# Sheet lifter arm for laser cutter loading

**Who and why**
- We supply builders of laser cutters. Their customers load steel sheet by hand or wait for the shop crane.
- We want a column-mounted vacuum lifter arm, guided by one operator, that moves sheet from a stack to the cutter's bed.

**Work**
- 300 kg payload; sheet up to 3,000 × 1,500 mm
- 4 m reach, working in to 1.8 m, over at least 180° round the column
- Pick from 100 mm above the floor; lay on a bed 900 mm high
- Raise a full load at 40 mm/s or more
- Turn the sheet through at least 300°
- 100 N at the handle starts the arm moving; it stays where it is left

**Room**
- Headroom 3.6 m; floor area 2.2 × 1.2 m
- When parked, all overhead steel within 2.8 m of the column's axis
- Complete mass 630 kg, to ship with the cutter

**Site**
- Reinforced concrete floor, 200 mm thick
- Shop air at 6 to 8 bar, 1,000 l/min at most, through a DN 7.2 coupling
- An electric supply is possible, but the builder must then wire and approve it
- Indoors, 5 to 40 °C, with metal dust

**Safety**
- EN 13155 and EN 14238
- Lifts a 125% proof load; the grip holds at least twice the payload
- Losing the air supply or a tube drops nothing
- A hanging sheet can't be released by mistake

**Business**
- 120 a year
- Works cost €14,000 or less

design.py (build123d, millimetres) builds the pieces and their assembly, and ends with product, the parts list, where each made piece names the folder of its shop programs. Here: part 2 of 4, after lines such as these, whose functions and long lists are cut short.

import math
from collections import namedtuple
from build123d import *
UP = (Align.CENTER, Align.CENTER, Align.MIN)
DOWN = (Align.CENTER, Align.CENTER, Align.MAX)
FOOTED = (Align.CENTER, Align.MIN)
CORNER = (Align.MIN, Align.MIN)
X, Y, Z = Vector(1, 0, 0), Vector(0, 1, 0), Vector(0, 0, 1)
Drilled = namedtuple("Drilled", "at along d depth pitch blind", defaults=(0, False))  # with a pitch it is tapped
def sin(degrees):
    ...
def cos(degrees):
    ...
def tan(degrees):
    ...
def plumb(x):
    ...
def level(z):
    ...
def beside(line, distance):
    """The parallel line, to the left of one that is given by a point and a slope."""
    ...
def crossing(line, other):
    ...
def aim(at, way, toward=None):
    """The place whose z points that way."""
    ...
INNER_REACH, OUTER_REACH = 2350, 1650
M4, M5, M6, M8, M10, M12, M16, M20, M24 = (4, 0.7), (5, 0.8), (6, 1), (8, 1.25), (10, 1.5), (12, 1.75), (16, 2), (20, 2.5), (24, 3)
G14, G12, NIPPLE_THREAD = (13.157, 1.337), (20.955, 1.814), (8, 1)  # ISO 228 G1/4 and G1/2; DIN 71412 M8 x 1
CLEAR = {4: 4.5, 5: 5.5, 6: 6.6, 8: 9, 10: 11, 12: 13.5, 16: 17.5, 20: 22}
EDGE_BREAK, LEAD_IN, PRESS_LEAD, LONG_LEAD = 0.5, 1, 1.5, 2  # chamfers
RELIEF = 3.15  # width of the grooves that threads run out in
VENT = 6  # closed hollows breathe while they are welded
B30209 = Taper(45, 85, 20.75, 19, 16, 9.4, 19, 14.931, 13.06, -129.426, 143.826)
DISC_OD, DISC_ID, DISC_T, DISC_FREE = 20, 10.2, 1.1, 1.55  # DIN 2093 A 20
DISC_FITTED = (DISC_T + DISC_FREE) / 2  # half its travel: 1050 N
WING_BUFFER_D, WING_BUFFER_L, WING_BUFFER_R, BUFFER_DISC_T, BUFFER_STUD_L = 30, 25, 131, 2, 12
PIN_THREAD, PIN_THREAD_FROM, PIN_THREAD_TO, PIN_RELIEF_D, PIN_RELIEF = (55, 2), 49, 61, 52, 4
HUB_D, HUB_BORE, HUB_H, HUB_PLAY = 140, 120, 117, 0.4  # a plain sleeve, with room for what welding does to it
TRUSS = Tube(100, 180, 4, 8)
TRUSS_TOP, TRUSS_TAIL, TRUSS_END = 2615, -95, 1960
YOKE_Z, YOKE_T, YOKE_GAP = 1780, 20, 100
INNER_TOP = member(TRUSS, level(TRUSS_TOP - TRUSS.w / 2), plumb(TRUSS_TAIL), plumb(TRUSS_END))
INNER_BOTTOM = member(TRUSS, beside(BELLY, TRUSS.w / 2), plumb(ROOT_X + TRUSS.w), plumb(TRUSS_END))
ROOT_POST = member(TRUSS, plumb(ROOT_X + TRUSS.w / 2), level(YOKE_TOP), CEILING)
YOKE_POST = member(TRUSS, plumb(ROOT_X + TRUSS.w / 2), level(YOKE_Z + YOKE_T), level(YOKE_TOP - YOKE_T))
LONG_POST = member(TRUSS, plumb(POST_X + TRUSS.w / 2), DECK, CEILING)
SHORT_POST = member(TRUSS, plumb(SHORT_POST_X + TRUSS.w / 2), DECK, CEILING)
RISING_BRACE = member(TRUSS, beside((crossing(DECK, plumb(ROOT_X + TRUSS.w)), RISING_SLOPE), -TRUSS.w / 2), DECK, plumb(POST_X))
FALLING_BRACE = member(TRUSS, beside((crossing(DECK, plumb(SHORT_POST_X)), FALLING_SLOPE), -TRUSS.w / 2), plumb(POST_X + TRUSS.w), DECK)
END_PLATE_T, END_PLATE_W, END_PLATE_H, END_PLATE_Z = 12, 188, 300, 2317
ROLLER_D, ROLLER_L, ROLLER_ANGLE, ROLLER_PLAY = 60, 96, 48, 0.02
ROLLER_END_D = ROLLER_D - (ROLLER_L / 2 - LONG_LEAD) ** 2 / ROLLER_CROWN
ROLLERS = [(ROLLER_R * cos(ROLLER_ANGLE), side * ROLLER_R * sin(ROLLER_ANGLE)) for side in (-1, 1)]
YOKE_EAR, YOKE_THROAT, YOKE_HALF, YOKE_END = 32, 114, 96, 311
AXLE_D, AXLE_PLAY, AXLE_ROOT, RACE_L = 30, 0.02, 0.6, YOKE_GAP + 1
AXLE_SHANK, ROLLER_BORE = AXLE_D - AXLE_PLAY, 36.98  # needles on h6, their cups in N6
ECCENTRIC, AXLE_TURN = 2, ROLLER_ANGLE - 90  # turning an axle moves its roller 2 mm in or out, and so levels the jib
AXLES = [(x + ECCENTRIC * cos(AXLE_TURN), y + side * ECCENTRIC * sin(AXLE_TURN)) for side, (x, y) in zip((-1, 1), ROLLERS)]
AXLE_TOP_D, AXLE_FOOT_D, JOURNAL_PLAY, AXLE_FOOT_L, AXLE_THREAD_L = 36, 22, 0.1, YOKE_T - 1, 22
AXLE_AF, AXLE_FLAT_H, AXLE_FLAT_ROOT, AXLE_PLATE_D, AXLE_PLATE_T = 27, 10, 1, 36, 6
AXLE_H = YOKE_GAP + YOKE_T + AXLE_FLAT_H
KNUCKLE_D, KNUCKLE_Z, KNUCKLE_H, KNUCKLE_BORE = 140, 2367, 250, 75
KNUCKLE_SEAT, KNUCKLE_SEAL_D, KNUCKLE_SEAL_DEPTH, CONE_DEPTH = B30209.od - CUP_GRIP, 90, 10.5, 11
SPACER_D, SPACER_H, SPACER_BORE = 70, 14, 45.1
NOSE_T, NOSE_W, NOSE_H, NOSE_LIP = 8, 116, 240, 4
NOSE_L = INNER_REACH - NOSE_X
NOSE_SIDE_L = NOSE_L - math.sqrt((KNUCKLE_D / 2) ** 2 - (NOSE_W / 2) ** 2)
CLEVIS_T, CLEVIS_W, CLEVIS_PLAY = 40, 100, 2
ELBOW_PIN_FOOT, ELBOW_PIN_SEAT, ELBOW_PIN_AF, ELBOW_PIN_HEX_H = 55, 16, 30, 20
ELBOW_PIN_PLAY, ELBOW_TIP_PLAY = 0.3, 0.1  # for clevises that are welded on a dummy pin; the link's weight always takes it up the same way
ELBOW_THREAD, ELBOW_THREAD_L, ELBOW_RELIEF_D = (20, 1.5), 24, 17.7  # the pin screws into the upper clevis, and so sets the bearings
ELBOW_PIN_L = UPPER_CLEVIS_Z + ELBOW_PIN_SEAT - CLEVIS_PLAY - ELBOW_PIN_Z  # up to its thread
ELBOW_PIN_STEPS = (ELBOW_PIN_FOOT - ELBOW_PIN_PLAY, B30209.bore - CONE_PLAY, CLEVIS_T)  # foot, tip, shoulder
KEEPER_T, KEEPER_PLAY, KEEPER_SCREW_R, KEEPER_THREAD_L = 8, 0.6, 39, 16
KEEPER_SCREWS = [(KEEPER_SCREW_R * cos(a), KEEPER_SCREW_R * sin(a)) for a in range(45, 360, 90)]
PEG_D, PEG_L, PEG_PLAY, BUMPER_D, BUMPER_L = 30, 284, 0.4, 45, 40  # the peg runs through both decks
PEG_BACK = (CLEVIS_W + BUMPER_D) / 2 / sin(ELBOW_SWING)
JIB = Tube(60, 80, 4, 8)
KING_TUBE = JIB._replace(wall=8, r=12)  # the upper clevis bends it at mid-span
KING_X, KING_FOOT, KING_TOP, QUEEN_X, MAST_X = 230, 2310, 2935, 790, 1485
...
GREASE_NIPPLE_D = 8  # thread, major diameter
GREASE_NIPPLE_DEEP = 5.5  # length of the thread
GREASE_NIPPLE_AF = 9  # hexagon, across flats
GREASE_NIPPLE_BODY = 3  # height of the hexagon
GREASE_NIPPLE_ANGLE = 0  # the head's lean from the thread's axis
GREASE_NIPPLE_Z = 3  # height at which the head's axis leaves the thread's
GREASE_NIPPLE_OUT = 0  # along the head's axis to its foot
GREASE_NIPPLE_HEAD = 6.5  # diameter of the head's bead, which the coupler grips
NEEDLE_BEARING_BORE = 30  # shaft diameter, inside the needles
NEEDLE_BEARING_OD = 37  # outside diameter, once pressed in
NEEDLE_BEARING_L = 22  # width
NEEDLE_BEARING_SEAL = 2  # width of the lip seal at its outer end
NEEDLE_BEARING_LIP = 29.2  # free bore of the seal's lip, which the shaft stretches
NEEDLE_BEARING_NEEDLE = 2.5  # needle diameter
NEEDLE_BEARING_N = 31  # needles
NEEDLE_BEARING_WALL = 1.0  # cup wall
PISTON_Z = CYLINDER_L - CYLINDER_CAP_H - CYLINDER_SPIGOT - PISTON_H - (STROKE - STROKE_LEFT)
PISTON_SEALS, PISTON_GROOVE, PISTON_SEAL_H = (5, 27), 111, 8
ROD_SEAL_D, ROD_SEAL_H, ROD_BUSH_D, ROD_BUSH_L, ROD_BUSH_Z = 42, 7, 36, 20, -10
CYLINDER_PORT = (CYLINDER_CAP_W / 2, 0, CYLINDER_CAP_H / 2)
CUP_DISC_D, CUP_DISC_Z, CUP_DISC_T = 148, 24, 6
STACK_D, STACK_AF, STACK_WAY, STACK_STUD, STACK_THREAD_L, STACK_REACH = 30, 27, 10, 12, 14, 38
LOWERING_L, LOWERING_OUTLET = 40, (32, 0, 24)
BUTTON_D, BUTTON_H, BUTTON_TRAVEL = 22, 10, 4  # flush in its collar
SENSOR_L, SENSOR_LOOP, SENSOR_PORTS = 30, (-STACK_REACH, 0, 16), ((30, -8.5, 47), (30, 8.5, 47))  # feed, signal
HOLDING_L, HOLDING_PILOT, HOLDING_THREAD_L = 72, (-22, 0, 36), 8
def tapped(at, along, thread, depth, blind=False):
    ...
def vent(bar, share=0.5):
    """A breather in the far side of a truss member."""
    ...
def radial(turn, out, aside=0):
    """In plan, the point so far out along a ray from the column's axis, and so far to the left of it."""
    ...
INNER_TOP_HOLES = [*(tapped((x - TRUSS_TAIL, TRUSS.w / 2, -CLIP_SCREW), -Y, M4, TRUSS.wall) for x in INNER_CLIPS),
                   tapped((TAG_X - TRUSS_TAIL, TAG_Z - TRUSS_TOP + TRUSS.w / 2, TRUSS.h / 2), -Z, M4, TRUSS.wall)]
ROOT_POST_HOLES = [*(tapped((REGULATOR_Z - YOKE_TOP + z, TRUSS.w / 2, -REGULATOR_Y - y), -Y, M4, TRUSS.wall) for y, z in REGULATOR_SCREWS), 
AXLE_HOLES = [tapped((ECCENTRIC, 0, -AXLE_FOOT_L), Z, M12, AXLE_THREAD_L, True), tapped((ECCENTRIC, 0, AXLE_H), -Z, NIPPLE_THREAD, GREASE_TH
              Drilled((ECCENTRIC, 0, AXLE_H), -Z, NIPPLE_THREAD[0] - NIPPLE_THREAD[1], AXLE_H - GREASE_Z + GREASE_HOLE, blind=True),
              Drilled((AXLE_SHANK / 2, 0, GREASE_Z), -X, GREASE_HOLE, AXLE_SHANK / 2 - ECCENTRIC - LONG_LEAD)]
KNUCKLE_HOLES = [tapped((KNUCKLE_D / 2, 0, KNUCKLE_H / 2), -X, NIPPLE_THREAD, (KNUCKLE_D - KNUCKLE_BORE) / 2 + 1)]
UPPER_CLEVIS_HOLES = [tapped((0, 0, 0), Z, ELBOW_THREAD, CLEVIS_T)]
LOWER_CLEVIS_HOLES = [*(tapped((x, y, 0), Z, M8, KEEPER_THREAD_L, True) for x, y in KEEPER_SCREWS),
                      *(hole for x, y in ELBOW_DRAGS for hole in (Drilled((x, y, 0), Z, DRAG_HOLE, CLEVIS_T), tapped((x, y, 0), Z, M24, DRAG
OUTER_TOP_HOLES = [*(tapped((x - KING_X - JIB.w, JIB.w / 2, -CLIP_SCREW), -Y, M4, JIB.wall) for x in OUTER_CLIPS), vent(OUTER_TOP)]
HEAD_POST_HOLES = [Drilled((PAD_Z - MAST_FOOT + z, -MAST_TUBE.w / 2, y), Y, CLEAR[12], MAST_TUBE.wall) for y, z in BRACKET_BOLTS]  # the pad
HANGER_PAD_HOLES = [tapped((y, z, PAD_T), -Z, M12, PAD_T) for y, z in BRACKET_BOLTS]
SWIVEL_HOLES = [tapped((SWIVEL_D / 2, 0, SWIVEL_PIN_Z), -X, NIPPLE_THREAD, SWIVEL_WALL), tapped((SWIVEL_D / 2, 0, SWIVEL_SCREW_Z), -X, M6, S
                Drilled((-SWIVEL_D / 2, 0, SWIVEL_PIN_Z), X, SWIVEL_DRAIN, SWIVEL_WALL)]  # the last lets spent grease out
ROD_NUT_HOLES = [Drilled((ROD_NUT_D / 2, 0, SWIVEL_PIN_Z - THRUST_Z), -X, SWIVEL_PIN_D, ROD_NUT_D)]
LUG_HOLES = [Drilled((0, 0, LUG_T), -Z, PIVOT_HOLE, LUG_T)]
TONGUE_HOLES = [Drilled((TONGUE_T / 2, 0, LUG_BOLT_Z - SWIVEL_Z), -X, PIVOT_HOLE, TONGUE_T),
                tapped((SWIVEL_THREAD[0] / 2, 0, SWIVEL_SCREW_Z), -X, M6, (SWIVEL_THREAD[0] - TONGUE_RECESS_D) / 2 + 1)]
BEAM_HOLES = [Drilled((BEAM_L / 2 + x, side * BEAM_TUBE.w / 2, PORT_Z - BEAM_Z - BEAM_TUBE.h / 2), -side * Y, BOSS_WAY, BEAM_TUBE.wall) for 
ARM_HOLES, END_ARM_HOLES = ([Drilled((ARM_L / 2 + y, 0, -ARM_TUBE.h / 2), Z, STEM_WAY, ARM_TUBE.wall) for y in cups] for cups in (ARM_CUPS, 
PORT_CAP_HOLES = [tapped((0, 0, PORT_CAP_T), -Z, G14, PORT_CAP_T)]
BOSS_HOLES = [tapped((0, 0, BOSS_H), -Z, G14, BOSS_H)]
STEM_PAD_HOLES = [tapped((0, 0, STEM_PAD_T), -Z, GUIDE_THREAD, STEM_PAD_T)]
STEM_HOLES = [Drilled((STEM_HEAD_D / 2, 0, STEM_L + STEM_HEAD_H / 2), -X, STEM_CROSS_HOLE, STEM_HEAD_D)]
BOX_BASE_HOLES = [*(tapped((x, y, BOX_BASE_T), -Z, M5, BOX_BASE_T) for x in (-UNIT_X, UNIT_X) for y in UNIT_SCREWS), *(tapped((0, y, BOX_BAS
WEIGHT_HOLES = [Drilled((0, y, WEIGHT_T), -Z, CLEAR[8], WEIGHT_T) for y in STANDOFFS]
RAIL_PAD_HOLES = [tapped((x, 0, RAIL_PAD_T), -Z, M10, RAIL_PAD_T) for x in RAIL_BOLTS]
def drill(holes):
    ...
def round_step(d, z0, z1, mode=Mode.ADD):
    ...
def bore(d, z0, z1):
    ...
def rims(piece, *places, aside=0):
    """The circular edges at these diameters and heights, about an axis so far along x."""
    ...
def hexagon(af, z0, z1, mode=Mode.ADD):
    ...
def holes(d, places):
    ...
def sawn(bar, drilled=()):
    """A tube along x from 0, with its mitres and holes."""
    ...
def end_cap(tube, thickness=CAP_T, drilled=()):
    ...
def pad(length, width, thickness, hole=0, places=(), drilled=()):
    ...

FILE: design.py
def yoke_plate(seat):
    with BuildPart() as yoke:
        with BuildSketch() as flat:
            with Locations(*ROLLERS):
                Circle(YOKE_EAR)
            ear_x, ear_y = ROLLERS[1]
            lean = math.degrees(math.atan2(YOKE_HALF - ear_y, YOKE_END - ear_x) + math.acos(YOKE_EAR / math.hypot(YOKE_HALF - ear_y, YOKE_END - ear_x)))
            tangent = (ear_x + YOKE_EAR * cos(lean), ear_y + YOKE_EAR * sin(lean))
            Polygon((YOKE_END, -YOKE_HALF), (YOKE_END, YOKE_HALF), tangent, ROLLERS[1], ROLLERS[0], (tangent[0], -tangent[1]), align=None)
            Circle(YOKE_THROAT, mode=Mode.SUBTRACT)
            holes(seat, AXLES)
        extrude(amount=YOKE_T)
        chamfer([e for e in yoke.edges().filter_by(GeomType.CIRCLE).group_by(Axis.Z)[-1] if abs(2 * e.radius - seat) < 0.01], LEAD_IN)
    return yoke.part


def make_lower_yoke_plate():
    return yoke_plate(AXLE_FOOT_D)


def make_upper_yoke_plate():
    return yoke_plate(AXLE_TOP_D)


def make_roller():
    with BuildPart() as roller:
        with BuildSketch(Plane.XZ):
            with BuildLine():
                end = ROLLER_END_D / 2
                Polyline((end, LONG_LEAD), (end - LONG_LEAD, 0), (ROLLER_BORE / 2, 0), (ROLLER_BORE / 2, ROLLER_L), (end - LONG_LEAD, ROLLER_L), (end, ROLLER_L - LONG_LEAD))
                ThreePointArc((end, ROLLER_L - LONG_LEAD), (ROLLER_D / 2, ROLLER_L / 2), (end, LONG_LEAD))
            make_face()
        revolve(axis=Axis.Z)
        chamfer(rims(roller, (ROLLER_BORE, 0), (ROLLER_BORE, ROLLER_L)), LEAD_IN)
    return roller.part


def make_roller_axle():
    top, foot = AXLE_TOP_D - JOURNAL_PLAY, AXLE_FOOT_D - JOURNAL_PLAY
    with BuildPart() as axle:  # the race's lower end stands on z = 0
        round_step(AXLE_SHANK, 0, RACE_L)
        with Locations((ECCENTRIC, 0)):
            round_step(foot, -AXLE_FOOT_L, 0)
            round_step(top, RACE_L, AXLE_H)
        chamfer(rims(axle, (AXLE_SHANK, 0)), EDGE_BREAK)
        chamfer(rims(axle, (foot, -AXLE_FOOT_L), (top, AXLE_H), aside=ECCENTRIC), LEAD_IN)
        fillet(rims(axle, (AXLE_SHANK, RACE_L)) + rims(axle, (foot, 0), aside=ECCENTRIC), AXLE_ROOT)
        with BuildSketch(Plane.YZ), Locations((-AXLE_AF, AXLE_H), (AXLE_AF, AXLE_H)):
            RectangleRounded(AXLE_AF, 2 * AXLE_FLAT_H, AXLE_FLAT_ROOT)
        extrude(amount=AXLE_TOP_D, both=True, mode=Mode.SUBTRACT)
        drill(AXLE_HOLES)
    return axle.part


def make_axle_plate():
    with BuildPart() as plate:
        with BuildSketch():
            Circle(AXLE_PLATE_D / 2)
            holes(CLEAR[12], [(0, 0)])
        extrude(amount=AXLE_PLATE_T)
    return plate.part


# Inner link

def make_inner_top_chord():
    with BuildPart() as chord:
        add(sawn(INNER_TOP, INNER_TOP_HOLES))
        with Locations(aim((-TRUSS_TAIL, 0, 0), Y)):
            Cylinder((HUB_D + HUB_PLAY) / 2, TRUSS.w, mode=Mode.SUBTRACT)
    return chord.part


def make_inner_bottom_chord():
    return sawn(INNER_BOTTOM, [vent(INNER_BOTTOM)])


def make_root_post():
    return sawn(ROOT_POST, ROOT_POST_HOLES)


def make_yoke_post():
    return sawn(YOKE_POST, [vent(YOKE_POST)])


def make_long_post():
    return sawn(LONG_POST, [vent(LONG_POST)])


def make_short_post():
    return sawn(SHORT_POST, [vent(SHORT_POST)])


def make_rising_brace():
    return sawn(RISING_BRACE, [vent(RISING_BRACE)])


def make_falling_brace():
    return sawn(FALLING_BRACE, [vent(FALLING_BRACE)])


def make_chord_cap():
    return end_cap(TRUSS)


def make_end_plate():
    with BuildPart() as plate:
        add(pad(END_PLATE_W, END_PLATE_H, END_PLATE_T))
        with Locations((0, TRUSS_TOP - TRUSS.w / 2 - END_PLATE_Z - END_PLATE_H / 2)):
            Cylinder(VENT, END_PLATE_T, align=UP, mode=Mode.SUBTRACT)  # the top chord breathes through the nose
    return plate.part


def make_nose_side():
    with BuildPart() as side:
        with BuildSketch():
            Rectangle(NOSE_SIDE_L, NOSE_H, align=CORNER)
        extrude(amount=NOSE_T)
    return side.part


def make_nose_deck():
    with BuildPart() as deck:
        with BuildSketch():
            Rectangle(NOSE_SIDE_L - NOSE_T, NOSE_W, align=(Align.MIN, Align.CENTER))
            holes(KNUCKLE_D, [(NOSE_L, 0)])
            holes(PEG_D + PEG_PLAY, [(NOSE_L - PEG_BACK, 0)])
            holes(2 * VENT, [(NOSE_W / 2, 0)])
        extrude(amount=NOSE_T)
    return deck.part


def make_stop_peg():
    with BuildPart() as peg:
        round_step(PEG_D, 0, PEG_L)
    return peg.part


def make_bumper():
    with BuildPart() as bumper:
        round_step(BUMPER_D, 0, BUMPER_L)
        bore(PEG_D, 0, BUMPER_L)
    return bumper.part


# Elbow

def make_elbow_housing():
    seat = CONE_DEPTH + B30209.t
    with BuildPart() as housing:
        round_step(KNUCKLE_D, 0, KNUCKLE_H)
        bore(KNUCKLE_BORE, 0, KNUCKLE_H)
        for d, depth in ((KNUCKLE_SEAT, seat), (KNUCKLE_SEAL_D, KNUCKLE_SEAL_DEPTH)):
            bore(d, 0, depth)
            bore(d, KNUCKLE_H - depth, KNUCKLE_H)
        chamfer(rims(housing, *[(d, z) for d in (KNUCKLE_D, KNUCKLE_SEAL_D) for z in (0, KNUCKLE_H)], (KNUCKLE_SEAT, KNUCKLE_SEAL_DEPTH), (KNUCKLE_SEAT, KNUCKLE_H - KNUCKLE_SEAL_DEPTH)), LEAD_IN)
        drill(KNUCKLE_HOLES)
    return housing.part


def make_elbow_spacer():
    with BuildPart() as spacer:
        round_step(SPACER_D, 0, SPACER_H)
        bore(SPACER_BORE, 0, SPACER_H)
        chamfer(spacer.edges().filter_by(GeomType.CIRCLE), LEAD_IN)
    return spacer.part


def make_elbow_pin():
    foot, tip, shoulder = ELBOW_PIN_STEPS
    end = ELBOW_PIN_L + ELBOW_THREAD_L
    with BuildPart() as pin:
        hexagon(ELBOW_PIN_AF, -ELBOW_PIN_HEX_H, 0)
        round_step(foot, 0, shoulder)
        round_step(tip, shoulder, ELBOW_PIN_L)
        round_step(ELBOW_RELIEF_D, ELBOW_PIN_L, ELBOW_PIN_L + RELIEF)
        round_step(ELBOW_THREAD[0], ELBOW_PIN_L + RELIEF, end)
        chamfer(rims(pin, (foot, 0), (foot, shoulder), (ELBOW_THREAD[0], end)), LEAD_IN)
        chamfer(rims(pin, (tip, ELBOW_PIN_L)), LONG_LEAD)
    return pin.part


def make_keeper():
    with BuildPart() as keeper:
        with BuildSketch():
            Circle(CLEVIS_W / 2)
            RegularPolygon((ELBOW_PIN_AF + KEEPER_PLAY) / 2, 6, major_radius=False, mode=Mode.SUBTRACT)  # six flats and four screws lock the pin every 30 degrees
            holes(CLEAR[8], KEEPER_SCREWS)
        extrude(amount=KEEPER_T)
    return keeper.part


def clevis_plate(seat, depth, drilled):
    with BuildPart() as plate:
        with BuildSketch():
            Circle(CLEVIS_W / 2)
            Rectangle(KING_X, CLEVIS_W, align=(Align.MIN, Align.CENTER))
        extrude(amount=CLEVIS_T)
        bore(seat, 0, depth)
        chamfer(rims(plate, (seat, 0)), LEAD_IN)
        drill(drilled)
    return plate.part


def make_upper_clevis():
    return clevis_plate(B30209.bore + ELBOW_TIP_PLAY, ELBOW_PIN_SEAT, UPPER_CLEVIS_HOLES)


def make_lower_clevis():
    return clevis_plate(ELBOW_PIN_FOOT, CLEVIS_T, LOWER_CLEVIS_HOLES)


# Outer link

def make_king_post():
    return sawn(KING_POST)


def make_king_post_cap():
    return end_cap(KING_TUBE)


def make_outer_top_chord():
    return sawn(OUTER_TOP, OUTER_TOP_HOLES)

def make_outer_bottom_chord():
    return sawn(OUTER_BOTTOM)


def make_queen_post():
    return sawn(QUEEN_POST, [vent(QUEEN_POST)])


def make_jib_brace():
    return sawn(JIB_BRACE, [vent(JIB_BRACE)])


def make_strut():
    return sawn(STRUT, [vent(STRUT)])


def make_head_post():
    return sawn(HEAD_POST, HEAD_POST_HOLES)


def make_head_post_cap():
    return end_cap(MAST_TUBE)


def make_head_gusset():
    under, over = beside(KEEL, JIB.r), beside(RIDGE, -JIB.r)
    outline = [crossing(under, plumb(HEAD_GUSSET_X)), crossing(under, level(HEAD_GUSSET_FOOT)), (MAST_X, HEAD_GUSSET_FOOT), (MAST_X, HEAD_GUSSET_TOP),
               (HEAD_GUSSET_CREST, HEAD_GUSSET_TOP), crossing(over, plumb(HEAD_GUSSET_KNEE)), crossing(over, plumb(HEAD_GUSSET_X))]
    with BuildPart() as gusset:
        with BuildSketch():
            Polygon(*[(x - MAST_X, z - HEAD_GUSSET_FOOT) for x, z in outline], align=None)
        extrude(amount=HEAD_GUSSET_T)
    return gusset.part


# Hanger

def make_hanger_pad():
    return pad(PAD_W, PAD_H, PAD_T, drilled=HANGER_PAD_HOLES)


def make_bracket_plate():
    return pad(PAD_W, PAD_H, BRACKET_T, CLEAR[12], BRACKET_BOLTS)


def tapering_to(radius, corner, side):
    """Where a line from a corner touches a round end about the origin."""
    turn = math.degrees(math.atan2(corner[1], corner[0]) + side * math.acos(radius / math.hypot(*corner)))
    return radius * cos(turn), radius * sin(turn)


def make_bracket_cheek():
    back = BRACKET_X + BRACKET_T - OUTER_REACH
    low, high = ((back, PAD_Z - HANGER_Z + side * FORK_H / 2) for side in (-1, 1))
    with BuildPart() as cheek:
        with BuildSketch():
            Circle(FORK_R)
            Polygon(low, tapering_to(FORK_R, low, 1), tapering_to(FORK_R, high, -1), high, align=None)
            holes(PIVOT_HOLE, [(0, 0)])
        extrude(amount=FORK_T)
        chamfer(rims(cheek, (PIVOT_HOLE, 0), (PIVOT_HOLE, FORK_T)), EDGE_BREAK)
    return cheek.part


def make_hanger_eye():
    foot = CYLINDER_Z + CYLINDER_L + CROWN_T - HANGER_Z
    left, right = (-EYE_W / 2, foot), (EYE_W / 2, foot)
    with BuildPart() as eye:
        with BuildSketch():
            Circle(EYE_R)
            Polygon(left, right, tapering_to(EYE_R, right, 1), tapering_to(EYE_R, left, -1), align=None)
            holes(EYE_LIP_D, [(0, 0)])
        extrude(amount=EYE_T)
        bore(EYE_SEAT, EYE_SEAT_Z, EYE_T)
        chamfer(rims(eye, (EYE_SEAT, EYE_T)), LEAD_IN)
    return eye.part


def make_ball_spacer():
    with BuildPart() as spacer:
        round_step(BALL_SPACER_D, 0, BALL_SPACER_L)
        bore(PIVOT_HOLE, 0, BALL_SPACER_L)
    return spacer.part


def make_crown_plate():
    with BuildPart() as plate:
        with BuildSketch():
            RectangleRounded(CYLINDER_CAP_W, CYLINDER_CAP_W, 15)
            holes(CLEAR[12], TIE_RODS)  # ISO 15552, 125 mm: four M12 on a 110 mm square
        extrude(amount=CROWN_T)
    return plate.part


# Swivel

def make_swivel_body():
    ceiling = SWIVEL_H - SWIVEL_BUSH_L
    with BuildPart() as body:
        round_step(SWIVEL_D, 0, SWIVEL_H)
        bore(SWIVEL_THREAD[0], 0, SWIVEL_THREAD_L)
        bore(SWIVEL_RELIEF_D, SWIVEL_THREAD_L, SWIVEL_THREAD_L + RELIEF)
        bore(SWIVEL_BORE, 0, ceiling)  # clear of the 51106, since the bush guides the rod
        bore(SWIVEL_BUSH_D, ceiling, SWIVEL_H)
        chamfer(rims(body, (SWIVEL_D, SWIVEL_H)), SWIVEL_CHAMFER)
        chamfer(rims(body, (SWIVEL_BUSH_D, SWIVEL_H), (SWIVEL_D, 0), (SWIVEL_THREAD[0], 0)), EDGE_BREAK)
        drill(SWIVEL_HOLES)
    return body.part


def dog(inside, outside, z0, z1):
    """A sector of a ring, from +x toward +y."""
    with BuildSketch(Plane.XZ) as section, Locations((inside / 2, z0)):
        Rectangle((outside - inside) / 2, z1 - z0, align=CORNER)
    revolve(section.sketch, Axis.Z, DOG_ANGLE)


def make_rod_nut():
    with BuildPart() as nut:  # a socket with a notch turns it by its dog
        round_step(ROD_NUT_D, -ROD_NUT_H, 0)
        round_step(ROD_NUT_SPIGOT_D, 0, ROD_NUT_SPIGOT)
        round_step(ROD_NUT_LAND_D, -ROD_NUT_H, ROD_NUT_LAND - ROD_NUT_H)
        bore(ROD_THREAD[0], -ROD_NUT_H, 0)  # ISO 15552, 125 mm: M27 x 2
        bore(ROD_NUT_SPIGOT_BORE, 0, ROD_NUT_SPIGOT)  # the thin spigot is clear of the thread
        chamfer(rims(nut, (ROD_NUT_D, 0), (ROD_NUT_SPIGOT_D, ROD_NUT_SPIGOT)), EDGE_BREAK)
        chamfer(rims(nut, (ROD_NUT_LAND_D, ROD_NUT_LAND - ROD_NUT_H)), LEAD_IN)
        dog(ROD_THREAD[0], ROD_NUT_LAND_D, -ROD_NUT_H - DOG_H, -ROD_NUT_H)
        drill(ROD_NUT_HOLES)
    return nut.part


def make_idler_dog():
    with BuildPart() as idler:
        dog(IDLER_BORE, DOG_D, 0, IDLER_H)
    return idler.part


def make_swivel_tongue():
    with BuildPart() as tongue:
        round_step(SWIVEL_THREAD[0], RELIEF, TONGUE_THREAD_L)
        round_step(TONGUE_RELIEF_D, 0, RELIEF)
        round_step(SWIVEL_D, -TONGUE_FLANGE, 0)
        round_step(TONGUE_D, -TONGUE_L, -TONGUE_FLANGE)
        bore(TONGUE_RECESS_D, TONGUE_FLOOR, TONGUE_THREAD_L)
        with Locations(*[(side * (TONGUE_T + TONGUE_D) / 2, 0, -TONGUE_FLANGE) for side in (-1, 1)]):
            Box(TONGUE_D, TONGUE_D, TONGUE_L, align=DOWN, mode=Mode.SUBTRACT)
        chamfer(tongue.edges().group_by(Axis.Z)[0], LEAD_IN)
        chamfer(rims(tongue, (SWIVEL_THREAD[0], TONGUE_THREAD_L)), TONGUE_CHAMFER)
        dog(TONGUE_RECESS_D, DOG_D, TONGUE_THREAD_L, TONGUE_THREAD_L + DOG_H)
        drill(TONGUE_HOLES)
    return tongue.part


def make_beam_lug():
    with BuildPart() as lug:  # about its bolt
        with BuildSketch(), Locations((0, LUG_Z - LUG_BOLT_Z)):
            Rectangle(BEAM_TUBE.w, LUG_H, align=FOOTED)
        extrude(amount=LUG_T)
        drill(LUG_HOLES)
    return lug.part


def make_lug_plate():
    with BuildPart() as plate:
        with BuildSketch():
            RectangleRounded(LUG_PLATE_L, LUG_PLATE_W, 4)
            with BuildSketch(mode=Mode.SUBTRACT):
                Circle((TONGUE_D + WINDOW_PLAY) / 2)
                Rectangle(TONGUE_T + WINDOW_PLAY, LUG_PLATE_W, mode=Mode.INTERSECT)
        extrude(amount=LUG_PLATE_T)
    return plate.part


# Suction frame: the sealed beam stores vacuum, and each sealed cross arm leads it to its cups

def make_main_beam():
    return sawn(BEAM, BEAM_HOLES)


def make_beam_cap():
    return end_cap(BEAM_TUBE)


def make_cross_arm():
    return sawn(ARM, ARM_HOLES)


def make_end_arm():
    return sawn(ARM, END_ARM_HOLES)


def make_arm_cap():
    return end_cap(ARM_TUBE)


def make_port_cap():
    return end_cap(ARM_TUBE, PORT_CAP_T, PORT_CAP_HOLES)


def make_port_boss():
    with BuildPart() as boss:
        round_step(BOSS_D, 0, BOSS_H)
        chamfer(rims(boss, (BOSS_D, BOSS_H)), EDGE_BREAK)
        drill(BOSS_HOLES)
    return boss.part


def make_stem_pad():
    return pad(STEM_PAD_W, STEM_PAD_L, STEM_PAD_T, drilled=STEM_PAD_HOLES)


def make_stem_guide():
    with BuildPart() as guide:
        round_step(GUIDE_NOSE_D, -GUIDE_NOSE, 0)
        hexagon(GUIDE_AF, 0, GUIDE_HEX_H)
        round_step(GUIDE_RELIEF_D, GUIDE_HEX_H, GUIDE_H)
        round_step(GUIDE_THREAD[0], GUIDE_HEX_H + RELIEF, GUIDE_THREAD_TO)
        bore(STEM_D, -GUIDE_NOSE, GUIDE_H)
        bore(O_RING_GROOVE, O_RING_Z - O_RING_SLOT / 2, O_RING_Z + O_RING_SLOT / 2)
        chamfer(rims(guide, (GUIDE_THREAD[0], GUIDE_THREAD_TO)), LEAD_IN)
        chamfer(rims(guide, (STEM_D, GUIDE_H), (STEM_D, -GUIDE_NOSE), (GUIDE_RELIEF_D, GUIDE_H), (GUIDE_NOSE_D, -GUIDE_NOSE)), EDGE_BREAK)
    return guide.part


def make_cup_stem():
    shank = STEM_D - STEM_PLAY
    with BuildPart() as stem:
        round_step(STEM_THREAD[0], -STEM_THREAD_L, -RELIEF)
        round_step(STEM_RELIEF_D, -RELIEF, 0)
        round_step(shank, 0, STEM_L)
        round_step(STEM_HEAD_D, STEM_L, STEM_L + STEM_HEAD_H)
        bore(STEM_BORE, -STEM_THREAD_L, STEM_L + STEM_HEAD_H)
        chamfer(rims(stem, (STEM_THREAD[0], -STEM_THREAD_L), (STEM_HEAD_D, STEM_L + STEM_HEAD_H)), LEAD_IN)
        chamfer(rims(stem, (shank, 0)), EDGE_BREAK)
        with Locations((0, 0, -STEM_THREAD_L)):
            Cone(STEM_CENTRE / 2, 0, STEM_CENTRE / 2 / tan(30), align=UP, mode=Mode.SUBTRACT)  # seat for the lathe's centre
        drill(STEM_HOLES)
    return stem.part


def make_cup_spring():
    with BuildPart() as spring:
        round_step(SPRING_D, 0, SPRING_FITTED)
        bore(SPRING_D - 2 * SPRING_WIRE, 0, SPRING_FITTED)
    return spring.part


def make_box_base():
    return pad(BOX_BASE_W, BOX_BASE_L, BOX_BASE_T, drilled=BOX_BASE_HOLES)


def make_counterweight():
    with BuildPart() as weight:
        Box(BOX_BASE_W, BOX_BASE_L, WEIGHT_T, align=UP)
        drill(WEIGHT_HOLES)
    return weight.part


def channel(plane, width, height, length, thickness, bend):
    """A bent U on that plane, its base on the plane's x axis, reaching length / 2 to each side."""
    with BuildSketch(plane) as section:
        RectangleRounded(width, 2 * height, bend + thickness, align=FOOTED)
        with Locations((0, thickness)):
            RectangleRounded(width - 2 * thickness, 2 * height, bend, align=FOOTED, mode=Mode.SUBTRACT)
        Rectangle(width, height, align=FOOTED, mode=Mode.INTERSECT)
    extrude(section.sketch, amount=length / 2, both=True)


def make_box_cover():
    corner = BOX_BEND + BOX_T + BOX_NOTCH
    with BuildPart() as cover:  # lies on its top
        channel(Plane.XZ, BOX_W, BOX_H, BOX_L - 2 * corner, BOX_T, BOX_BEND)
        channel(Plane.YZ, BOX_L, BOX_END_H, BOX_W - 2 * corner, BOX_T, BOX_BEND)
        with Locations(*[(0, y) for y in STANDOFFS]):
            Cylinder(CLEAR[8] / 2, BOX_T, align=UP, mode=Mode.SUBTRACT)
    return cover.part


# Handle

def make_rail_pad():
    return pad(RAIL_FOOT_L, RAIL_FOOT_H, RAIL_PAD_T, drilled=RAIL_PAD_HOLES)


def make_rail_foot():
    return pad(RAIL_FOOT_L, RAIL_FOOT_H, RAIL_FOOT_T, CLEAR[10], [(x, 0) for x in RAIL_BOLTS])


def make_handle_rail():
    return sawn(RAIL, [vent(RAIL)])


def make_rung():
    return sawn(RUNG, [vent(RUNG)])


def make_rail_cap():
    return pad(RAIL_TUBE.h, RAIL_CAP_H, RAIL_CAP_T, VENT, [(0, 0)])


def make_grip():
    with BuildPart() as grip:
        with BuildLine() as path:
            FilletPolyline((-RAIL_X, 0), (-RAIL_X, GRIP_REACH), (RAIL_X, GRIP_REACH), (RAIL_X, 0), radius=GRIP_BEND)
        with BuildSketch(Plane((-RAIL_X, 0, 0), z_dir=Y)):
            Circle(GRIP_D / 2)
            Circle(GRIP_D / 2 - GRIP_WALL, mode=Mode.SUBTRACT)
        sweep(path=path.line)
    return grip.part


def valve_holes(x, y):
    holes(VALVE_NECK + 1, [(x, y)])
    holes(CLEAR[5], [(x + u, y) for u in VALVE_SCREWS])


def panel_face():
    """The panel's flat, up to where its lip leaves it."""
    with BuildSketch() as flat:
        RectangleRounded(2 * RAIL_X + RAIL_TUBE.h - 2 * RAIL_TUBE.r, PANEL_L - PANEL_T - PANEL_BEND - PANEL_NOTCH, 5, align=FOOTED)
        for x in LEVERS:
            valve_holes(x, LEVER_Y - PANEL_FROM)
        holes(GAUGE_TUBE_HOLE, [(0, GAUGE_TUBE_Y - PANEL_FROM)])
        holes(CLEAR[5], [(x, y - PANEL_FROM) for y in (ALARM_Y, INTERLOCK_Y) for x in VALVE_SCREWS])
    return flat.sketch


def make_panel():
    outer = PANEL_BEND + PANEL_T
    with BuildPart() as panel:
        extrude(panel_face(), amount=PANEL_T)
        with BuildSketch(Plane.YZ) as lip:
            root, foot = PANEL_L - outer - PANEL_NOTCH, PANEL_T - PANEL_LIP_H
            Polygon((root, 0), (PANEL_L - PANEL_T, 0), (PANEL_L - PANEL_T, foot), (PANEL_L, foot), (PANEL_L, PANEL_T), (root, PANEL_T), align=None)
            fillet(lip.vertices().group_by(Axis.X)[-1].sort_by(Axis.Y)[-1], outer)
            fillet([corner for corner in lip.vertices() if math.dist((corner.X, corner.Y), (PANEL_L - PANEL_T, 0)) < 0.01], PANEL_BEND)
        extrude(amount=PANEL_LIP_L / 2, both=True)
    return panel.part


def make_lever_guard():
    with BuildPart() as guard:
        channel(Plane.XZ, GUARD_W, GUARD_H, GUARD_L, GUARD_T, GUARD_BEND)
        with BuildSketch(Plane.YZ) as side:
            Polygon((-GUARD_L / 2, 0), (GUARD_L / 2, 0), (GUARD_L / 2, GUARD_SKIRT), (GUARD_TOP / 2, GUARD_H), (-GUARD_TOP / 2, GUARD_H), (-GUARD_L / 2, GUARD_SKIRT), align=None)
            fillet(side.vertices().group_by(Axis.Y)[-1], GUARD_CORNER)
        extrude(amount=GUARD_W, both=True, mode=Mode.INTERSECT)
        with BuildSketch():
            Circle((VALVE_NECK + 1) / 2)
            with Locations(*[(x, 0) for x in VALVE_SCREWS]):
                Circle(CLEAR[5] / 2)
        extrude(amount=GUARD_T, mode=Mode.SUBTRACT)
    return guard.part


def gauge_foot():
    """The bracket's flat on the panel, about its screws."""
    with BuildSketch() as foot:
        with Locations((0, -GAUGE_HEEL)):
            Rectangle(GAUGE_BRACKET_W, GAUGE_HEEL + GAUGE_TOE, align=FOOTED)
        fillet(foot.vertices().group_by(Axis.Y)[0], GAUGE_CORNER)
        holes(CLEAR[5], [(x, 0) for x in VALVE_SCREWS])
    return foot.sketch


def gauge_leaf():
    """The bracket's upright flat, from its bend."""
    with BuildSketch() as leaf:
        Rectangle(GAUGE_BRACKET_W, GAUGE_LEAF_L, align=FOOTED)
        fillet(leaf.vertices().group_by(Axis.Y)[-1], GAUGE_CORNER)
        holes(CLEAR[12], [(0, GAUGE_UP)])  # for the gauge's G1/4 stud
    return leaf.sketch


def make_gauge_bracket():
    with BuildPart() as bracket:
        extrude(gauge_foot(), amount=GAUGE_BRACKET_T)
        with BuildSketch(Plane.XZ.offset(-GAUGE_TOE)):
            Rectangle(GAUGE_BRACKET_W, GAUGE_BRACKET_T, align=FOOTED)
        revolve(axis=Axis((0, GAUGE_TOE, GAUGE_BEND + GAUGE_BRACKET_T), X), revolution_arc=GAUGE_LEAN)
        extrude(GAUGE_LEAF * gauge_leaf(), amount=GAUGE_BRACKET_T)
    return bracket.part


# Bought: fasteners

def shank(d, length):
    with Locations((0, 0, -length)):
        Cone(d / 2 - 0.6, d / 2, 0.6, align=UP)
    round_step(d, 0.6 - length, 0)


def hex_bolt(d, length):
    with BuildPart() as bolt:
        hexagon(HEX_HEADS[d][0], 0, HEX_HEADS[d][1])
        shank(d, length)
    return bolt.part


def cap_screw(d, length):
    head, key = CAP_HEADS[d]
    with BuildPart() as screw:
        round_step(head, 0, d)
        chamfer(rims(screw, (head, d)), d / 12)
        hexagon(key, d / 2, d, Mode.SUBTRACT)
        shank(d, length)
    return screw.part


def button_screw(d, length):
    head, height, key = BUTTON_HEADS[d]
    with BuildPart() as screw:
        with BuildSketch(Plane.XZ):
            with BuildLine():
                Polyline((0.2 * head, height), (0, height), (0, 0), (head / 2, 0), (head / 2, 0.15 * height))
                RadiusArc((0.2 * head, height), (head / 2, 0.15 * height), 0.6 * head)
            make_face()
        revolve(axis=Axis.Z)
        hexagon(key, 0.4 * height, height, Mode.SUBTRACT)
        shank(d, length)
    return screw.part


def hex_nut(d, locking=False):
    af = HEX_HEADS[d][0]
    with BuildPart() as nut:
        hexagon(af, 0, NUTS[d][0])
        if locking:
            with Locations((0, 0, NUTS[d][0])):
                Cone(0.47 * af, 0.4 * af, NUTS[d][1] - NUTS[d][0], align=UP)
        bore(d, 0, NUTS[d][1])
    return nut.part


def make_pivot_bolt():
    with BuildPart() as bolt:  # ISO 7379
        round_step(30, 0, 14)
        chamfer(rims(bolt, (30, 14)), 1.2)
        hexagon(10, 5.2, 14, Mode.SUBTRACT)
        round_step(BALL_BORE - 0.02, -PIVOT_L, 0)
        chamfer(rims(bolt, (BALL_BORE - 0.02, -PIVOT_L)), 0.6)
        round_step(13.2, -PIVOT_L - PIVOT_NECK, -PIVOT_L)
        round_step(M16[0], -PIVOT_L - PIVOT_THREAD_L, -PIVOT_L - PIVOT_NECK)
        chamfer(rims(bolt, (M16[0], -PIVOT_L - PIVOT_THREAD_L)), 0.6)
    return bolt.part


def make_pivot_nut():
    with BuildPart() as nut:  # DIN 980
        hexagon(HEX_HEADS[16][0], 0, 12)
        with Locations((0, 0, 12)):
            Cone(11.5, 9.5, PIVOT_NUT_H - 12, align=UP)
        bore(M16[0], 0, PIVOT_NUT_H)
    return nut.part


def plain_ring(inside, outside, height):
    with BuildPart() as ring:
        round_step(outside, 0, height)
        bore(inside, 0, height)
    return ring.part


def make_anchor():
    with BuildPart() as stud:  # only what stands above the floor
        round_step(M20[0], 0, 50)
        chamfer(rims(stud, (M20[0], 50)), 1.5)
    return stud.part


def make_lock_nut():
    with BuildPart() as nut:  # DIN 981 KM 11
        round_step(75, 0, 11)
        chamfer(rims(nut, (75, 0)), 2.5)
        bore(PIN_THREAD[0], 0, 11)
        with PolarLocations(37.5, 4):
            Box(6, 7, 11, align=UP, mode=Mode.SUBTRACT)
    return nut.part


def spring_pin(d, length):
    with BuildPart() as pin:  # ISO 8752
        round_step(d, -length / 2, length / 2)
        bore(0.6 * d, -length / 2, length / 2)
        with Locations((0.4 * d, 0, 0)):
            Box(0.4 * d, 0.1 * d, length, mode=Mode.SUBTRACT)
    return pin.part


def set_screw(d, length, key, socket_depth):
    with BuildPart() as screw:  # ISO 4026
        shank(d, length)
        hexagon(key, -socket_depth, 0, Mode.SUBTRACT)
    return screw.part


def make_standoff():
    with BuildPart() as standoff:
        hexagon(13, 0, STANDOFF_L)
        shank(M8[0], STANDOFF_STUD)
        bore(M8[0], STANDOFF_L - STANDOFF_THREAD_L, STANDOFF_L)
    return standoff.part


def make_disc_spring():
    with BuildPart() as disc:  # as fitted; its inner edge stands on z = 0
        with BuildSketch(Plane.XZ):
            Polygon((DISC_ID / 2, 0), (DISC_OD / 2, DISC_FITTED - DISC_T), (DISC_OD / 2, DISC_FITTED), (DISC_ID / 2, DISC_T), align=None)
        revolve(axis=Axis.Z)
    return disc.part


def make_wing_buffer():
    with BuildPart() as buffer:
        round_step(WING_BUFFER_D, BUFFER_DISC_T, WING_BUFFER_L)
        fillet(rims(buffer, (WING_BUFFER_D, WING_BUFFER_L)), 2)
    return buffer.part


def make_buffer_stud():
    with BuildPart() as plate:
        round_step(WING_BUFFER_D, 0, BUFFER_DISC_T)
        shank(M8[0], BUFFER_STUD_L)
    return plate.part


def make_grease_nipple_nipple():
    lean = math.radians(GREASE_NIPPLE_ANGLE)
    along = (math.sin(lean), 0, math.cos(lean))
    with BuildPart() as nipple:
        Cylinder(GREASE_NIPPLE_D / 2, GREASE_NIPPLE_DEEP, align=(Align.CENTER, Align.CENTER, Align.MAX))
        chamfer(nipple.edges().group_by(Axis.Z)[0], 0.6)
        with BuildSketch():
            RegularPolygon(GREASE_NIPPLE_AF / 2, 6, major_radius=False, rotation=30)  # a flat faces +x
        extrude(amount=GREASE_NIPPLE_BODY)
        with BuildSketch(Plane(origin=(0, 0, GREASE_NIPPLE_Z), x_dir=(along[2], 0, -along[0]), z_dir=(0, -1, 0))):  # half the head
            f = GREASE_NIPPLE_OUT
            Polygon((0, 0), (3, 0), (3, f), (2.45, f + 1.4), (2.45, f + 2.8), (GREASE_NIPPLE_HEAD / 2, f + 3.8), (GREASE_NIPPLE_HEAD / 2, f + 4.9), (1.6, f + 7.5), (0, f + 7.5), align=None)
        revolve(axis=Axis((0, 0, GREASE_NIPPLE_Z), along))
        with Locations(Plane(origin=(0, 0, GREASE_NIPPLE_Z), x_dir=(along[2], 0, -along[0]), z_dir=along).offset(GREASE_NIPPLE_OUT + 7.5)):
            Cylinder(1, 1, mode=Mode.SUBTRACT)
            with Locations((0, 0, -0.9)):
                Sphere(0.9)  # the ball that closes it
        with Locations((0, 0, -GREASE_NIPPLE_DEEP)):
            Cylinder(1.25, GREASE_NIPPLE_DEEP + GREASE_NIPPLE_Z, align=(Align.CENTER, Align.CENTER, Align.MIN), mode=Mode.SUBTRACT)
    return nipple.part


# Bought: bearings and seals

def bearing_cup(size):
    with BuildPart() as ring:
        round_step(size.od, 0, size.cw)
        fillet(rims(ring, (size.od, 0)), 1.5)
        Cone(0.04 - size.apex * tan(size.angle), 0.04 + (size.cw - size.apex) * tan(size.angle), size.cw, align=UP, mode=Mode.SUBTRACT)
    return ring.part


def bearing_cone(size):
    taper, long = size.angle - size.lean, 0.68 * size.b
    low, high = size.t - 0.87 * size.b, size.t - 0.19 * size.b  # the raceway lies between two ribs
    r_low, r_high = ((z - size.apex) * tan(size.lean - taper) + 0.05 for z in (low, high))
    small_rib, large_rib = r_low + 0.12 * size.roller, r_high + 0.35 * size.roller
    cage, flare = (size.bore + size.od) / 4 + 0.2 * size.roller, 0.41 * size.b * tan(size.lean)
    with BuildPart() as ring:
        with Locations((0, 0, (low + high) / 2)):
            Cone(cage - flare, cage + flare, 0.82 * size.b)
            Cone(cage - flare - 0.12 * size.roller, cage + flare - 0.12 * size.roller, 0.82 * size.b, mode=Mode.SUBTRACT)
        with Locations(*[Rot(0, 0, 360 * k / size.n) * Pos(0, 0, size.apex) * Rot(0, size.lean, 0) * Pos(0, 0, size.s) for k in range(size.n)]):
            Cone((size.s - long / 2) * tan(taper), (size.s + long / 2) * tan(taper), long)
        with BuildSketch(Plane.XZ):
            Polygon((size.bore / 2, size.t - size.b), (small_rib, size.t - size.b), (small_rib, low), (r_low, low), (r_high, high), (large_rib, high), (large_rib, size.t), (size.bore / 2, size.t), align=None)
        revolve(axis=Axis.Z)
        fillet(rims(ring, (size.bore, size.t)), 1.5)
    return ring.part


def spherical_outer_ring(size):
    with BuildPart() as ring:  # about its middle
        Cylinder(size.od / 2, size.b)
        fillet(ring.edges().filter_by(GeomType.CIRCLE), 1.5)
        Sphere(size.sphere / 2, mode=Mode.SUBTRACT)
    return ring.part


def spherical_inner_ring(size):
    r, half = size.roller / 2, size.length / 2
    pitch, crown, raceway = size.sphere / 2 - r - 0.02, half**2 / size.sphere + 0.03, size.sphere / 2 - size.roller
    with BuildPart() as barrel:
        with BuildSketch(Plane.XZ):
            with BuildLine():
                Polyline((r - crown, -half), (0, -half), (0, half), (r - crown, half))
                ThreePointArc((r - crown, half), (r, 0), (r - crown, -half))
            make_face()
        revolve(axis=Axis.Z)
    with BuildPart() as ring:  # about its middle, with both rows of rollers
        with BuildSketch(Plane.XZ):
            Polygon((size.bore / 2, -size.b / 2), (raceway - 1, -size.b / 2), (raceway + 1, 0), (raceway - 1, size.b / 2), (size.bore / 2, size.b / 2), align=None)
        revolve(axis=Axis.Z)
        fillet(rims(ring, (size.bore, -size.b / 2), (size.bore, size.b / 2)), 1.5)
        with Locations(*[Rot(0, 0, 180 * k / size.n) * Rot(0, (-1) ** k * size.angle, 0) * Pos(pitch, 0, 0) * Rot(0, 0, 180) for k in range(2 * size.n)]):
            add(barrel.part)
    return ring.part


def make_hanger_ring():
    with BuildPart() as ring:  # about its middle
        Cylinder(BALL_OD / 2, BALL_RING_W)
        chamfer(ring.edges().filter_by(GeomType.CIRCLE), EDGE_BREAK)
        Sphere(BALL_D / 2 + 0.02, mode=Mode.SUBTRACT)
    return ring.part


def make_hanger_ball():
    with BuildPart() as ball:
        Sphere(BALL_D / 2)
        Cylinder(BALL_D, BALL_W, mode=Mode.INTERSECT)
        bore(BALL_BORE, -BALL_W / 2, BALL_W / 2)
    return ball.part

def shaft_seal(d, od, width):
    r, room = d / 2, (od - d) / 2
    case = [(0.93, 0), (1, 0.1), (1, 0.9), (0.93, 1), (0.76, 1), (0.72, 0.95), (0.72, 0.28)]
    lip = [(0.3, 0.28), (0.25, 0.42), (0.3, 0.56), (0.3, 0.76), (0.36, 0.8), (0.36, 0.88), (0.3, 0.95), (0.23, 0.95), (0, 0.72), (0.205, 0.28), (0.22, 0)]
    with BuildPart() as seal:  # DIN 3760 A, its air side on z = 0
        with BuildSketch(Plane.XZ):
            Polygon(*[(r + a * room, b * width) for a, b in case], *[(r + a * width, b * width) for a, b in lip], align=None)
            with Locations((r + 0.34 * width, 0.66 * width)):
                Circle(0.07 * width)  # the garter spring
        revolve(axis=Axis.Z)
    return seal.part


def make_needle_bearing_cup():
    with BuildPart() as cup:
        Cylinder(NEEDLE_BEARING_OD / 2, NEEDLE_BEARING_L)
        fillet(cup.edges().filter_by(GeomType.CIRCLE), 0.8 * NEEDLE_BEARING_WALL)  # drawn and rolled over
        Cylinder(NEEDLE_BEARING_OD / 2 - NEEDLE_BEARING_WALL, NEEDLE_BEARING_L - 2 * NEEDLE_BEARING_WALL, mode=Mode.SUBTRACT)
        Cylinder(NEEDLE_BEARING_BORE / 2 + 0.2 * NEEDLE_BEARING_NEEDLE, NEEDLE_BEARING_L, mode=Mode.SUBTRACT)  # the lips keep the cage in
    return Pos(0, 0, NEEDLE_BEARING_L / 2) * cup.part


def make_needle_bearing_needles():
    middle, room = (NEEDLE_BEARING_BORE + NEEDLE_BEARING_NEEDLE) / 2, NEEDLE_BEARING_L - 2 * NEEDLE_BEARING_WALL - NEEDLE_BEARING_SEAL
    with BuildPart() as needles:
        Cylinder(middle + 0.25 * NEEDLE_BEARING_NEEDLE, room - 0.2)  # the cage
        Cylinder(middle - 0.2 * NEEDLE_BEARING_NEEDLE, room, mode=Mode.SUBTRACT)
        with PolarLocations(middle, NEEDLE_BEARING_N):
            Cylinder(NEEDLE_BEARING_NEEDLE / 2 - 0.01, room - 0.4 * NEEDLE_BEARING_NEEDLE - 0.6)
    return Pos(0, 0, (NEEDLE_BEARING_L + NEEDLE_BEARING_SEAL) / 2) * needles.part


def make_needle_bearing_seal():
    with BuildPart() as seal:  # behind the cup's outer lip; it keeps grit out, and lets spent grease past
        round_step(NEEDLE_BEARING_OD - 2 * NEEDLE_BEARING_WALL, NEEDLE_BEARING_WALL, NEEDLE_BEARING_WALL + NEEDLE_BEARING_SEAL)
        bore(NEEDLE_BEARING_LIP, 0, NEEDLE_BEARING_L)
        chamfer(rims(seal, (NEEDLE_BEARING_LIP, NEEDLE_BEARING_WALL), (NEEDLE_BEARING_LIP, NEEDLE_BEARING_WALL + NEEDLE_BEARING_SEAL)), EDGE_BREAK)
    return seal.part


def thrust_ball_bearing_helper(bore, outside):
    with BuildPart() as washer:
        Cylinder(outside / 2, (THRUST_BALL_BEARING_H - 0.55 * THRUST_BALL_BEARING_BALL) / 2, align=(Align.CENTER, Align.CENTER, Align.MIN))
        Cylinder(bore / 2, THRUST_BALL_BEARING_H, mode=Mode.SUBTRACT)
        fillet(washer.edges().filter_by(GeomType.CIRCLE).group_by(Axis.Z)[0], THRUST_BALL_BEARING_R)
        with Locations((0, 0, THRUST_BALL_BEARING_H / 2 + 0.02 * THRUST_BALL_BEARING_BALL - 0.02)):
            Torus((THRUST_BALL_BEARING_BORE + THRUST_BALL_BEARING_OD) / 4, 0.52 * THRUST_BALL_BEARING_BALL, mode=Mode.SUBTRACT)  # the groove that the balls run in
    return washer.part


def make_thrust_ball_bearing_housing_washer():
    return thrust_ball_bearing_helper(THRUST_BALL_BEARING_HB, THRUST_BALL_BEARING_OD)


def make_thrust_ball_bearing_balls():
    with BuildPart() as balls:
        Cylinder((THRUST_BALL_BEARING_BORE + THRUST_BALL_BEARING_OD) / 4 + 0.58 * THRUST_BALL_BEARING_BALL, 0.35 * THRUST_BALL_BEARING_BALL)  # the cage
        Cylinder((THRUST_BALL_BEARING_BORE + THRUST_BALL_BEARING_OD) / 4 - 0.58 * THRUST_BALL_BEARING_BALL, THRUST_BALL_BEARING_H, mode=Mode.SUBTRACT)
        with PolarLocations((THRUST_BALL_BEARING_BORE + THRUST_BALL_BEARING_OD) / 4, THRUST_BALL_BEARING_N):
            Sphere(THRUST_BALL_BEARING_BALL / 2)
    return Pos(0, 0, THRUST_BALL_BEARING_H / 2) * balls.part


def make_thrust_ball_bearing_shaft_washer():
    return Location((0, 0, THRUST_BALL_BEARING_H), (180, 0, 0)) * thrust_ball_bearing_helper(THRUST_BALL_BEARING_BORE, THRUST_BALL_BEARING_OD - 0.2)


def o_ring(inside, cord):
    with BuildPart() as ring:
        Torus((inside + cord) / 2, cord / 2)
    return ring.part


# Bought: the cylinder

def cylinder_cap(front):
    with BuildPart() as cap:  # its outer face on z = 0, the barrel above
        with BuildSketch():
            RectangleRounded(CYLINDER_CAP_W, CYLINDER_CAP_W, 15)
            holes(M12[0], TIE_RODS)
        extrude(amount=CYLINDER_CAP_H)
        round_step(CYLINDER_BORE, CYLINDER_CAP_H, CYLINDER_CAP_H + CYLINDER_SPIGOT)
        bore(42, 15, CYLINDER_CAP_H + CYLINDER_SPIGOT)  # the cushion chamber
        drill([tapped(CYLINDER_PORT, -X, G12, 14), Drilled(CYLINDER_PORT, -X, 10, CYLINDER_CAP_W / 2)])
        if front:
            round_step(CYLINDER_NOSE_D, -CYLINDER_NOSE_H, 0)
            bore(ROD_D + 0.4, -CYLINDER_NOSE_H, 15)
            bore(ROD_SEAL_D, 3 - CYLINDER_NOSE_H, 3 + ROD_SEAL_H - CYLINDER_NOSE_H)
            bore(ROD_BUSH_D, ROD_BUSH_Z, ROD_BUSH_Z + ROD_BUSH_L)
        else:
            hexagon(TORQUE_HEAD_AF, 0, TORQUE_HEAD_H, Mode.SUBTRACT)
            bore(ROD_BORE, 0, CYLINDER_CAP_H)
    return cap.part


def make_torque_shaft():
    with BuildPart() as shaft:  # its head is pressed into the rear cap
        hexagon(TORQUE_HEAD_AF, 0, TORQUE_HEAD_H)
        hexagon(TORQUE_AF, TORQUE_HEAD_H, TORQUE_SHAFT_L)
    return shaft.part


def make_torque_bush():
    with BuildPart() as bush:
        hexagon(TORQUE_BUSH_AF, 0, TORQUE_BUSH_L)
        hexagon(TORQUE_AF + TORQUE_PLAY, 0, TORQUE_BUSH_L, Mode.SUBTRACT)
    return bush.part


def make_tie_rod():
    with BuildPart() as rod:
        round_step(M12[0], 0, CYLINDER_L - TIE_ROD_BACK)
    return rod.part


def make_piston_rod():
    shoulder, top = ROD_SHOULDER_Z - CYLINDER_Z, PISTON_Z + PISTON_H
    with BuildPart() as rod:
        round_step(ROD_THREAD[0], shoulder - ROD_THREAD_L, shoulder)
        round_step(ROD_D, shoulder, PISTON_Z)
        round_step(50, CYLINDER_CAP_H + CYLINDER_SPIGOT + STROKE_LEFT, PISTON_Z)  # the stop tube of a long stroke
        round_step(PISTON_GROOVE, PISTON_Z, top)
        lands = [0, *(z + h for z in PISTON_SEALS for h in (0, PISTON_SEAL_H)), PISTON_H]
        for low, high in zip(lands[::2], lands[1::2]):
            round_step(CYLINDER_BORE - 0.2, PISTON_Z + low, PISTON_Z + high)
        bore(ROD_BORE, top - ROD_BORE_L, top)
        hexagon(TORQUE_BUSH_AF, top - TORQUE_BUSH_DEPTH, top, Mode.SUBTRACT)
        drill([Drilled((*radial(TURN_MIDDLE, ROD_D / 2), SWIVEL_Z + SWIVEL_PIN_Z - CYLINDER_Z), Vector(radial(TURN_MIDDLE, -1)), SWIVEL_PIN_D, ROD_D)])
    return rod.part


# Bought: cups, valves and fittings

def make_cup_pad():
    with BuildPart() as cup:
        with BuildSketch(Plane.XZ):
            Polygon((STEM_BORE, 14), (78, 14), (CUP_D / 2 - 6, 0), (CUP_D / 2, 0), (CUP_D / 2, 4), (CUP_BACK_D / 2 + 6, 22), (CUP_BACK_D / 2, 24),
                    (CUP_BACK_D / 2, CUP_H - 4), (CUP_BACK_D / 2 - 4, CUP_H), (STEM_BORE, CUP_H), align=None)
        revolve(axis=Axis.Z)
        with BuildSketch(Plane.XY.offset(14)):  # ribs that keep thin sheet flat
            for radius in (72, 50, 28):
                Circle(radius)
                Circle(radius - 6, mode=Mode.SUBTRACT)
            with PolarLocations(0, 4, 0, 180):
                Rectangle(CUP_BACK_D, 5, mode=Mode.SUBTRACT)
        extrude(amount=-6)
        bore(CUP_DISC_D, CUP_DISC_Z, CUP_DISC_Z + CUP_DISC_T)
        bore(CUP_HUB_D, CUP_DISC_Z, CUP_H)
    return cup.part


def make_cup_hub():
    with BuildPart() as hub:
        round_step(CUP_DISC_D, CUP_DISC_Z, CUP_DISC_Z + CUP_DISC_T)
        round_step(CUP_HUB_D, CUP_DISC_Z, CUP_H + 7)
        chamfer(rims(hub, (CUP_HUB_D, CUP_H + 7)), 3)
        hexagon(24, CUP_H + 7, CUP_HUB_H)
        bore(STEM_THREAD[0], CUP_HUB_H - STEM_THREAD_L - 3, CUP_HUB_H)
        bore(STEM_BORE, CUP_DISC_Z + CUP_JET_L, CUP_HUB_H)
        bore(CUP_JET, CUP_DISC_Z, CUP_HUB_H)
    return hub.part


def stud(size, thread=G14):
    shank(thread[0], 7)
    hexagon(size.hexagon, 0, 5.5)


def socket(size, mouth, way, length=None):
    """A push-in port that opens that way, with its release collar."""
    with Locations(aim(mouth, way)):
        round_step(size.body, -(length or size.insert + 3), -2.5)
        round_step(size.tube + 4, -2.5, 0)
        bore(size.tube + 0.2, -size.insert, 0)


def push_in_fitting(size):
    with BuildPart() as fitting:
        stud(size)
        socket(size, (0, 0, size.length), Z, size.length)
        bore(size.way, -7, size.length)
    return fitting.part


def push_in_elbow(size, heights=None):
    heights = heights or (size.axis,)
    with BuildPart() as elbow:
        stud(size)
        round_step(size.body + 0.6, 5.5, heights[-1] + size.body / 2 + 1)
        fillet(elbow.edges().group_by(Axis.Z)[-1], size.body / 4)
        for z in heights:
            socket(size, (size.reach, 0, z), X, size.reach)
            drill([Drilled((size.reach, 0, z), -X, size.way - 0.5, size.reach)])
        bore(size.way, -7, heights[-1] + size.way / 2)
    return elbow.part


def make_tube_union():
    with BuildPart() as union:  # the two tubes that meet in it run as one
        for side in (-1, 1):
            socket(PUSH_12._replace(insert=UNION_L / 2), side * UNION_L / 2 * Z, side * Z, UNION_L / 2)
    return union.part


def make_gauge_fitting():
    with BuildPart() as fitting:
        hexagon(17, 0, 14)
        socket(PUSH_8, (0, 0, 34), Z)
        bore(G14[0], 0, 12)
        bore(PUSH_8.way, 0, 34)
    return fitting.part


def make_blanking_plug():
    with BuildPart() as plug:
        round_step(TUBE_D + 0.2, -PUSH_8.insert, 0)
        round_step(TUBE_D + 3, 0, 12)
    return plug.part


def make_coupling_plug():
    with BuildPart() as plug:  # DN 7.2 profile
        stud(PUSH_8)
        round_step(12, 5.5, 11)
        round_step(9.5, 11, 15)
        round_step(12, 15, 18)
        round_step(10, 18, 26)
        bore(7.2, -7, 26)
    return plug.part


def make_silencer():
    with BuildPart() as silencer:
        shank(G12[0], 10)
        hexagon(24, 0, 6)
        with Locations((0, 0, 6)):
            Cone(11, 7, 24, align=UP)
        hexagon(10, 30, 34)  # the needle's lock nut
        round_step(6, 34, 40)
        bore(12, -10, 0)
        bore(EXHAUST_JET, 0, 6)
        bore(12, 6, 22)
    return silencer.part


def stack_body(length):
    """The stud, hexagon and round body of a valve for a G1/2 port."""
    shank(G12[0], STACK_STUD)
    hexagon(STACK_AF, 0, 7)
    round_step(STACK_D, 7, length)


def make_lowering_valve():
    outlet, _, height = LOWERING_OUTLET
    with BuildPart() as valve:  # a swivelling elbow, its outlet toward +x
        stack_body(LOWERING_L + BUTTON_H)
        with Locations(aim((0, 0, height), X)):
            round_step(STACK_D - 2, 0, outlet)
        bore(BUTTON_D + 0.1, LOWERING_L - BUTTON_TRAVEL, LOWERING_L + BUTTON_H)
        bore(STACK_WAY, -STACK_STUD, height + STACK_WAY / 2 + 1)
        drill([tapped(LOWERING_OUTLET, -X, G12, STACK_THREAD_L), Drilled(LOWERING_OUTLET, -X, STACK_WAY - 1, outlet),
               Drilled((0, STACK_D / 2, LOWERING_L - BUTTON_TRAVEL / 2), -Y, LOWERING_JET, STACK_D / 2)])
    return valve.part


def make_lowering_button():
    with BuildPart() as button:
        round_step(BUTTON_D, 0, BUTTON_H)
        chamfer(rims(button, (BUTTON_D, BUTTON_H)), LEAD_IN)
    return button.part


def make_slack_sensor():
    with BuildPart() as sensor:  # a banjo; its diaphragm and pilot valve stand toward +x
        stack_body(SENSOR_L)
        with Locations((25, 0, 8)):
            Box(30, 34, 18, align=UP)
        for port in SENSOR_PORTS:
            socket(PUSH_8, port, Z)
        socket(PUSH_8, SENSOR_LOOP, -X, STACK_REACH)
        bore(G12[0], SENSOR_L - STACK_THREAD_L, SENSOR_L)
        bore(STACK_WAY, -STACK_STUD, SENSOR_L)
    return sensor.part


def make_holding_valve():
    with BuildPart() as valve:
        stack_body(HOLDING_L - PUSH_12.length)
        socket(PUSH_12, (0, 0, HOLDING_L), Z)
        with Locations(aim((0, 0, HOLDING_PILOT[2]), -X)):
            round_step(19, 0, -HOLDING_PILOT[0])
        drill([tapped(HOLDING_PILOT, X, G14, HOLDING_THREAD_L)])
        with Locations(*[aim((0, 0, HOLDING_PILOT[2]), side * Y) for side in (-1, 1)]):
            round_step(10, 0, STACK_D / 2 + 4)  # the sealed caps of its two throttles
        bore(STACK_WAY, -STACK_STUD, HOLDING_PILOT[2])
        bore(DRAIN_JET, 0, HOLDING_L)
    return valve.part
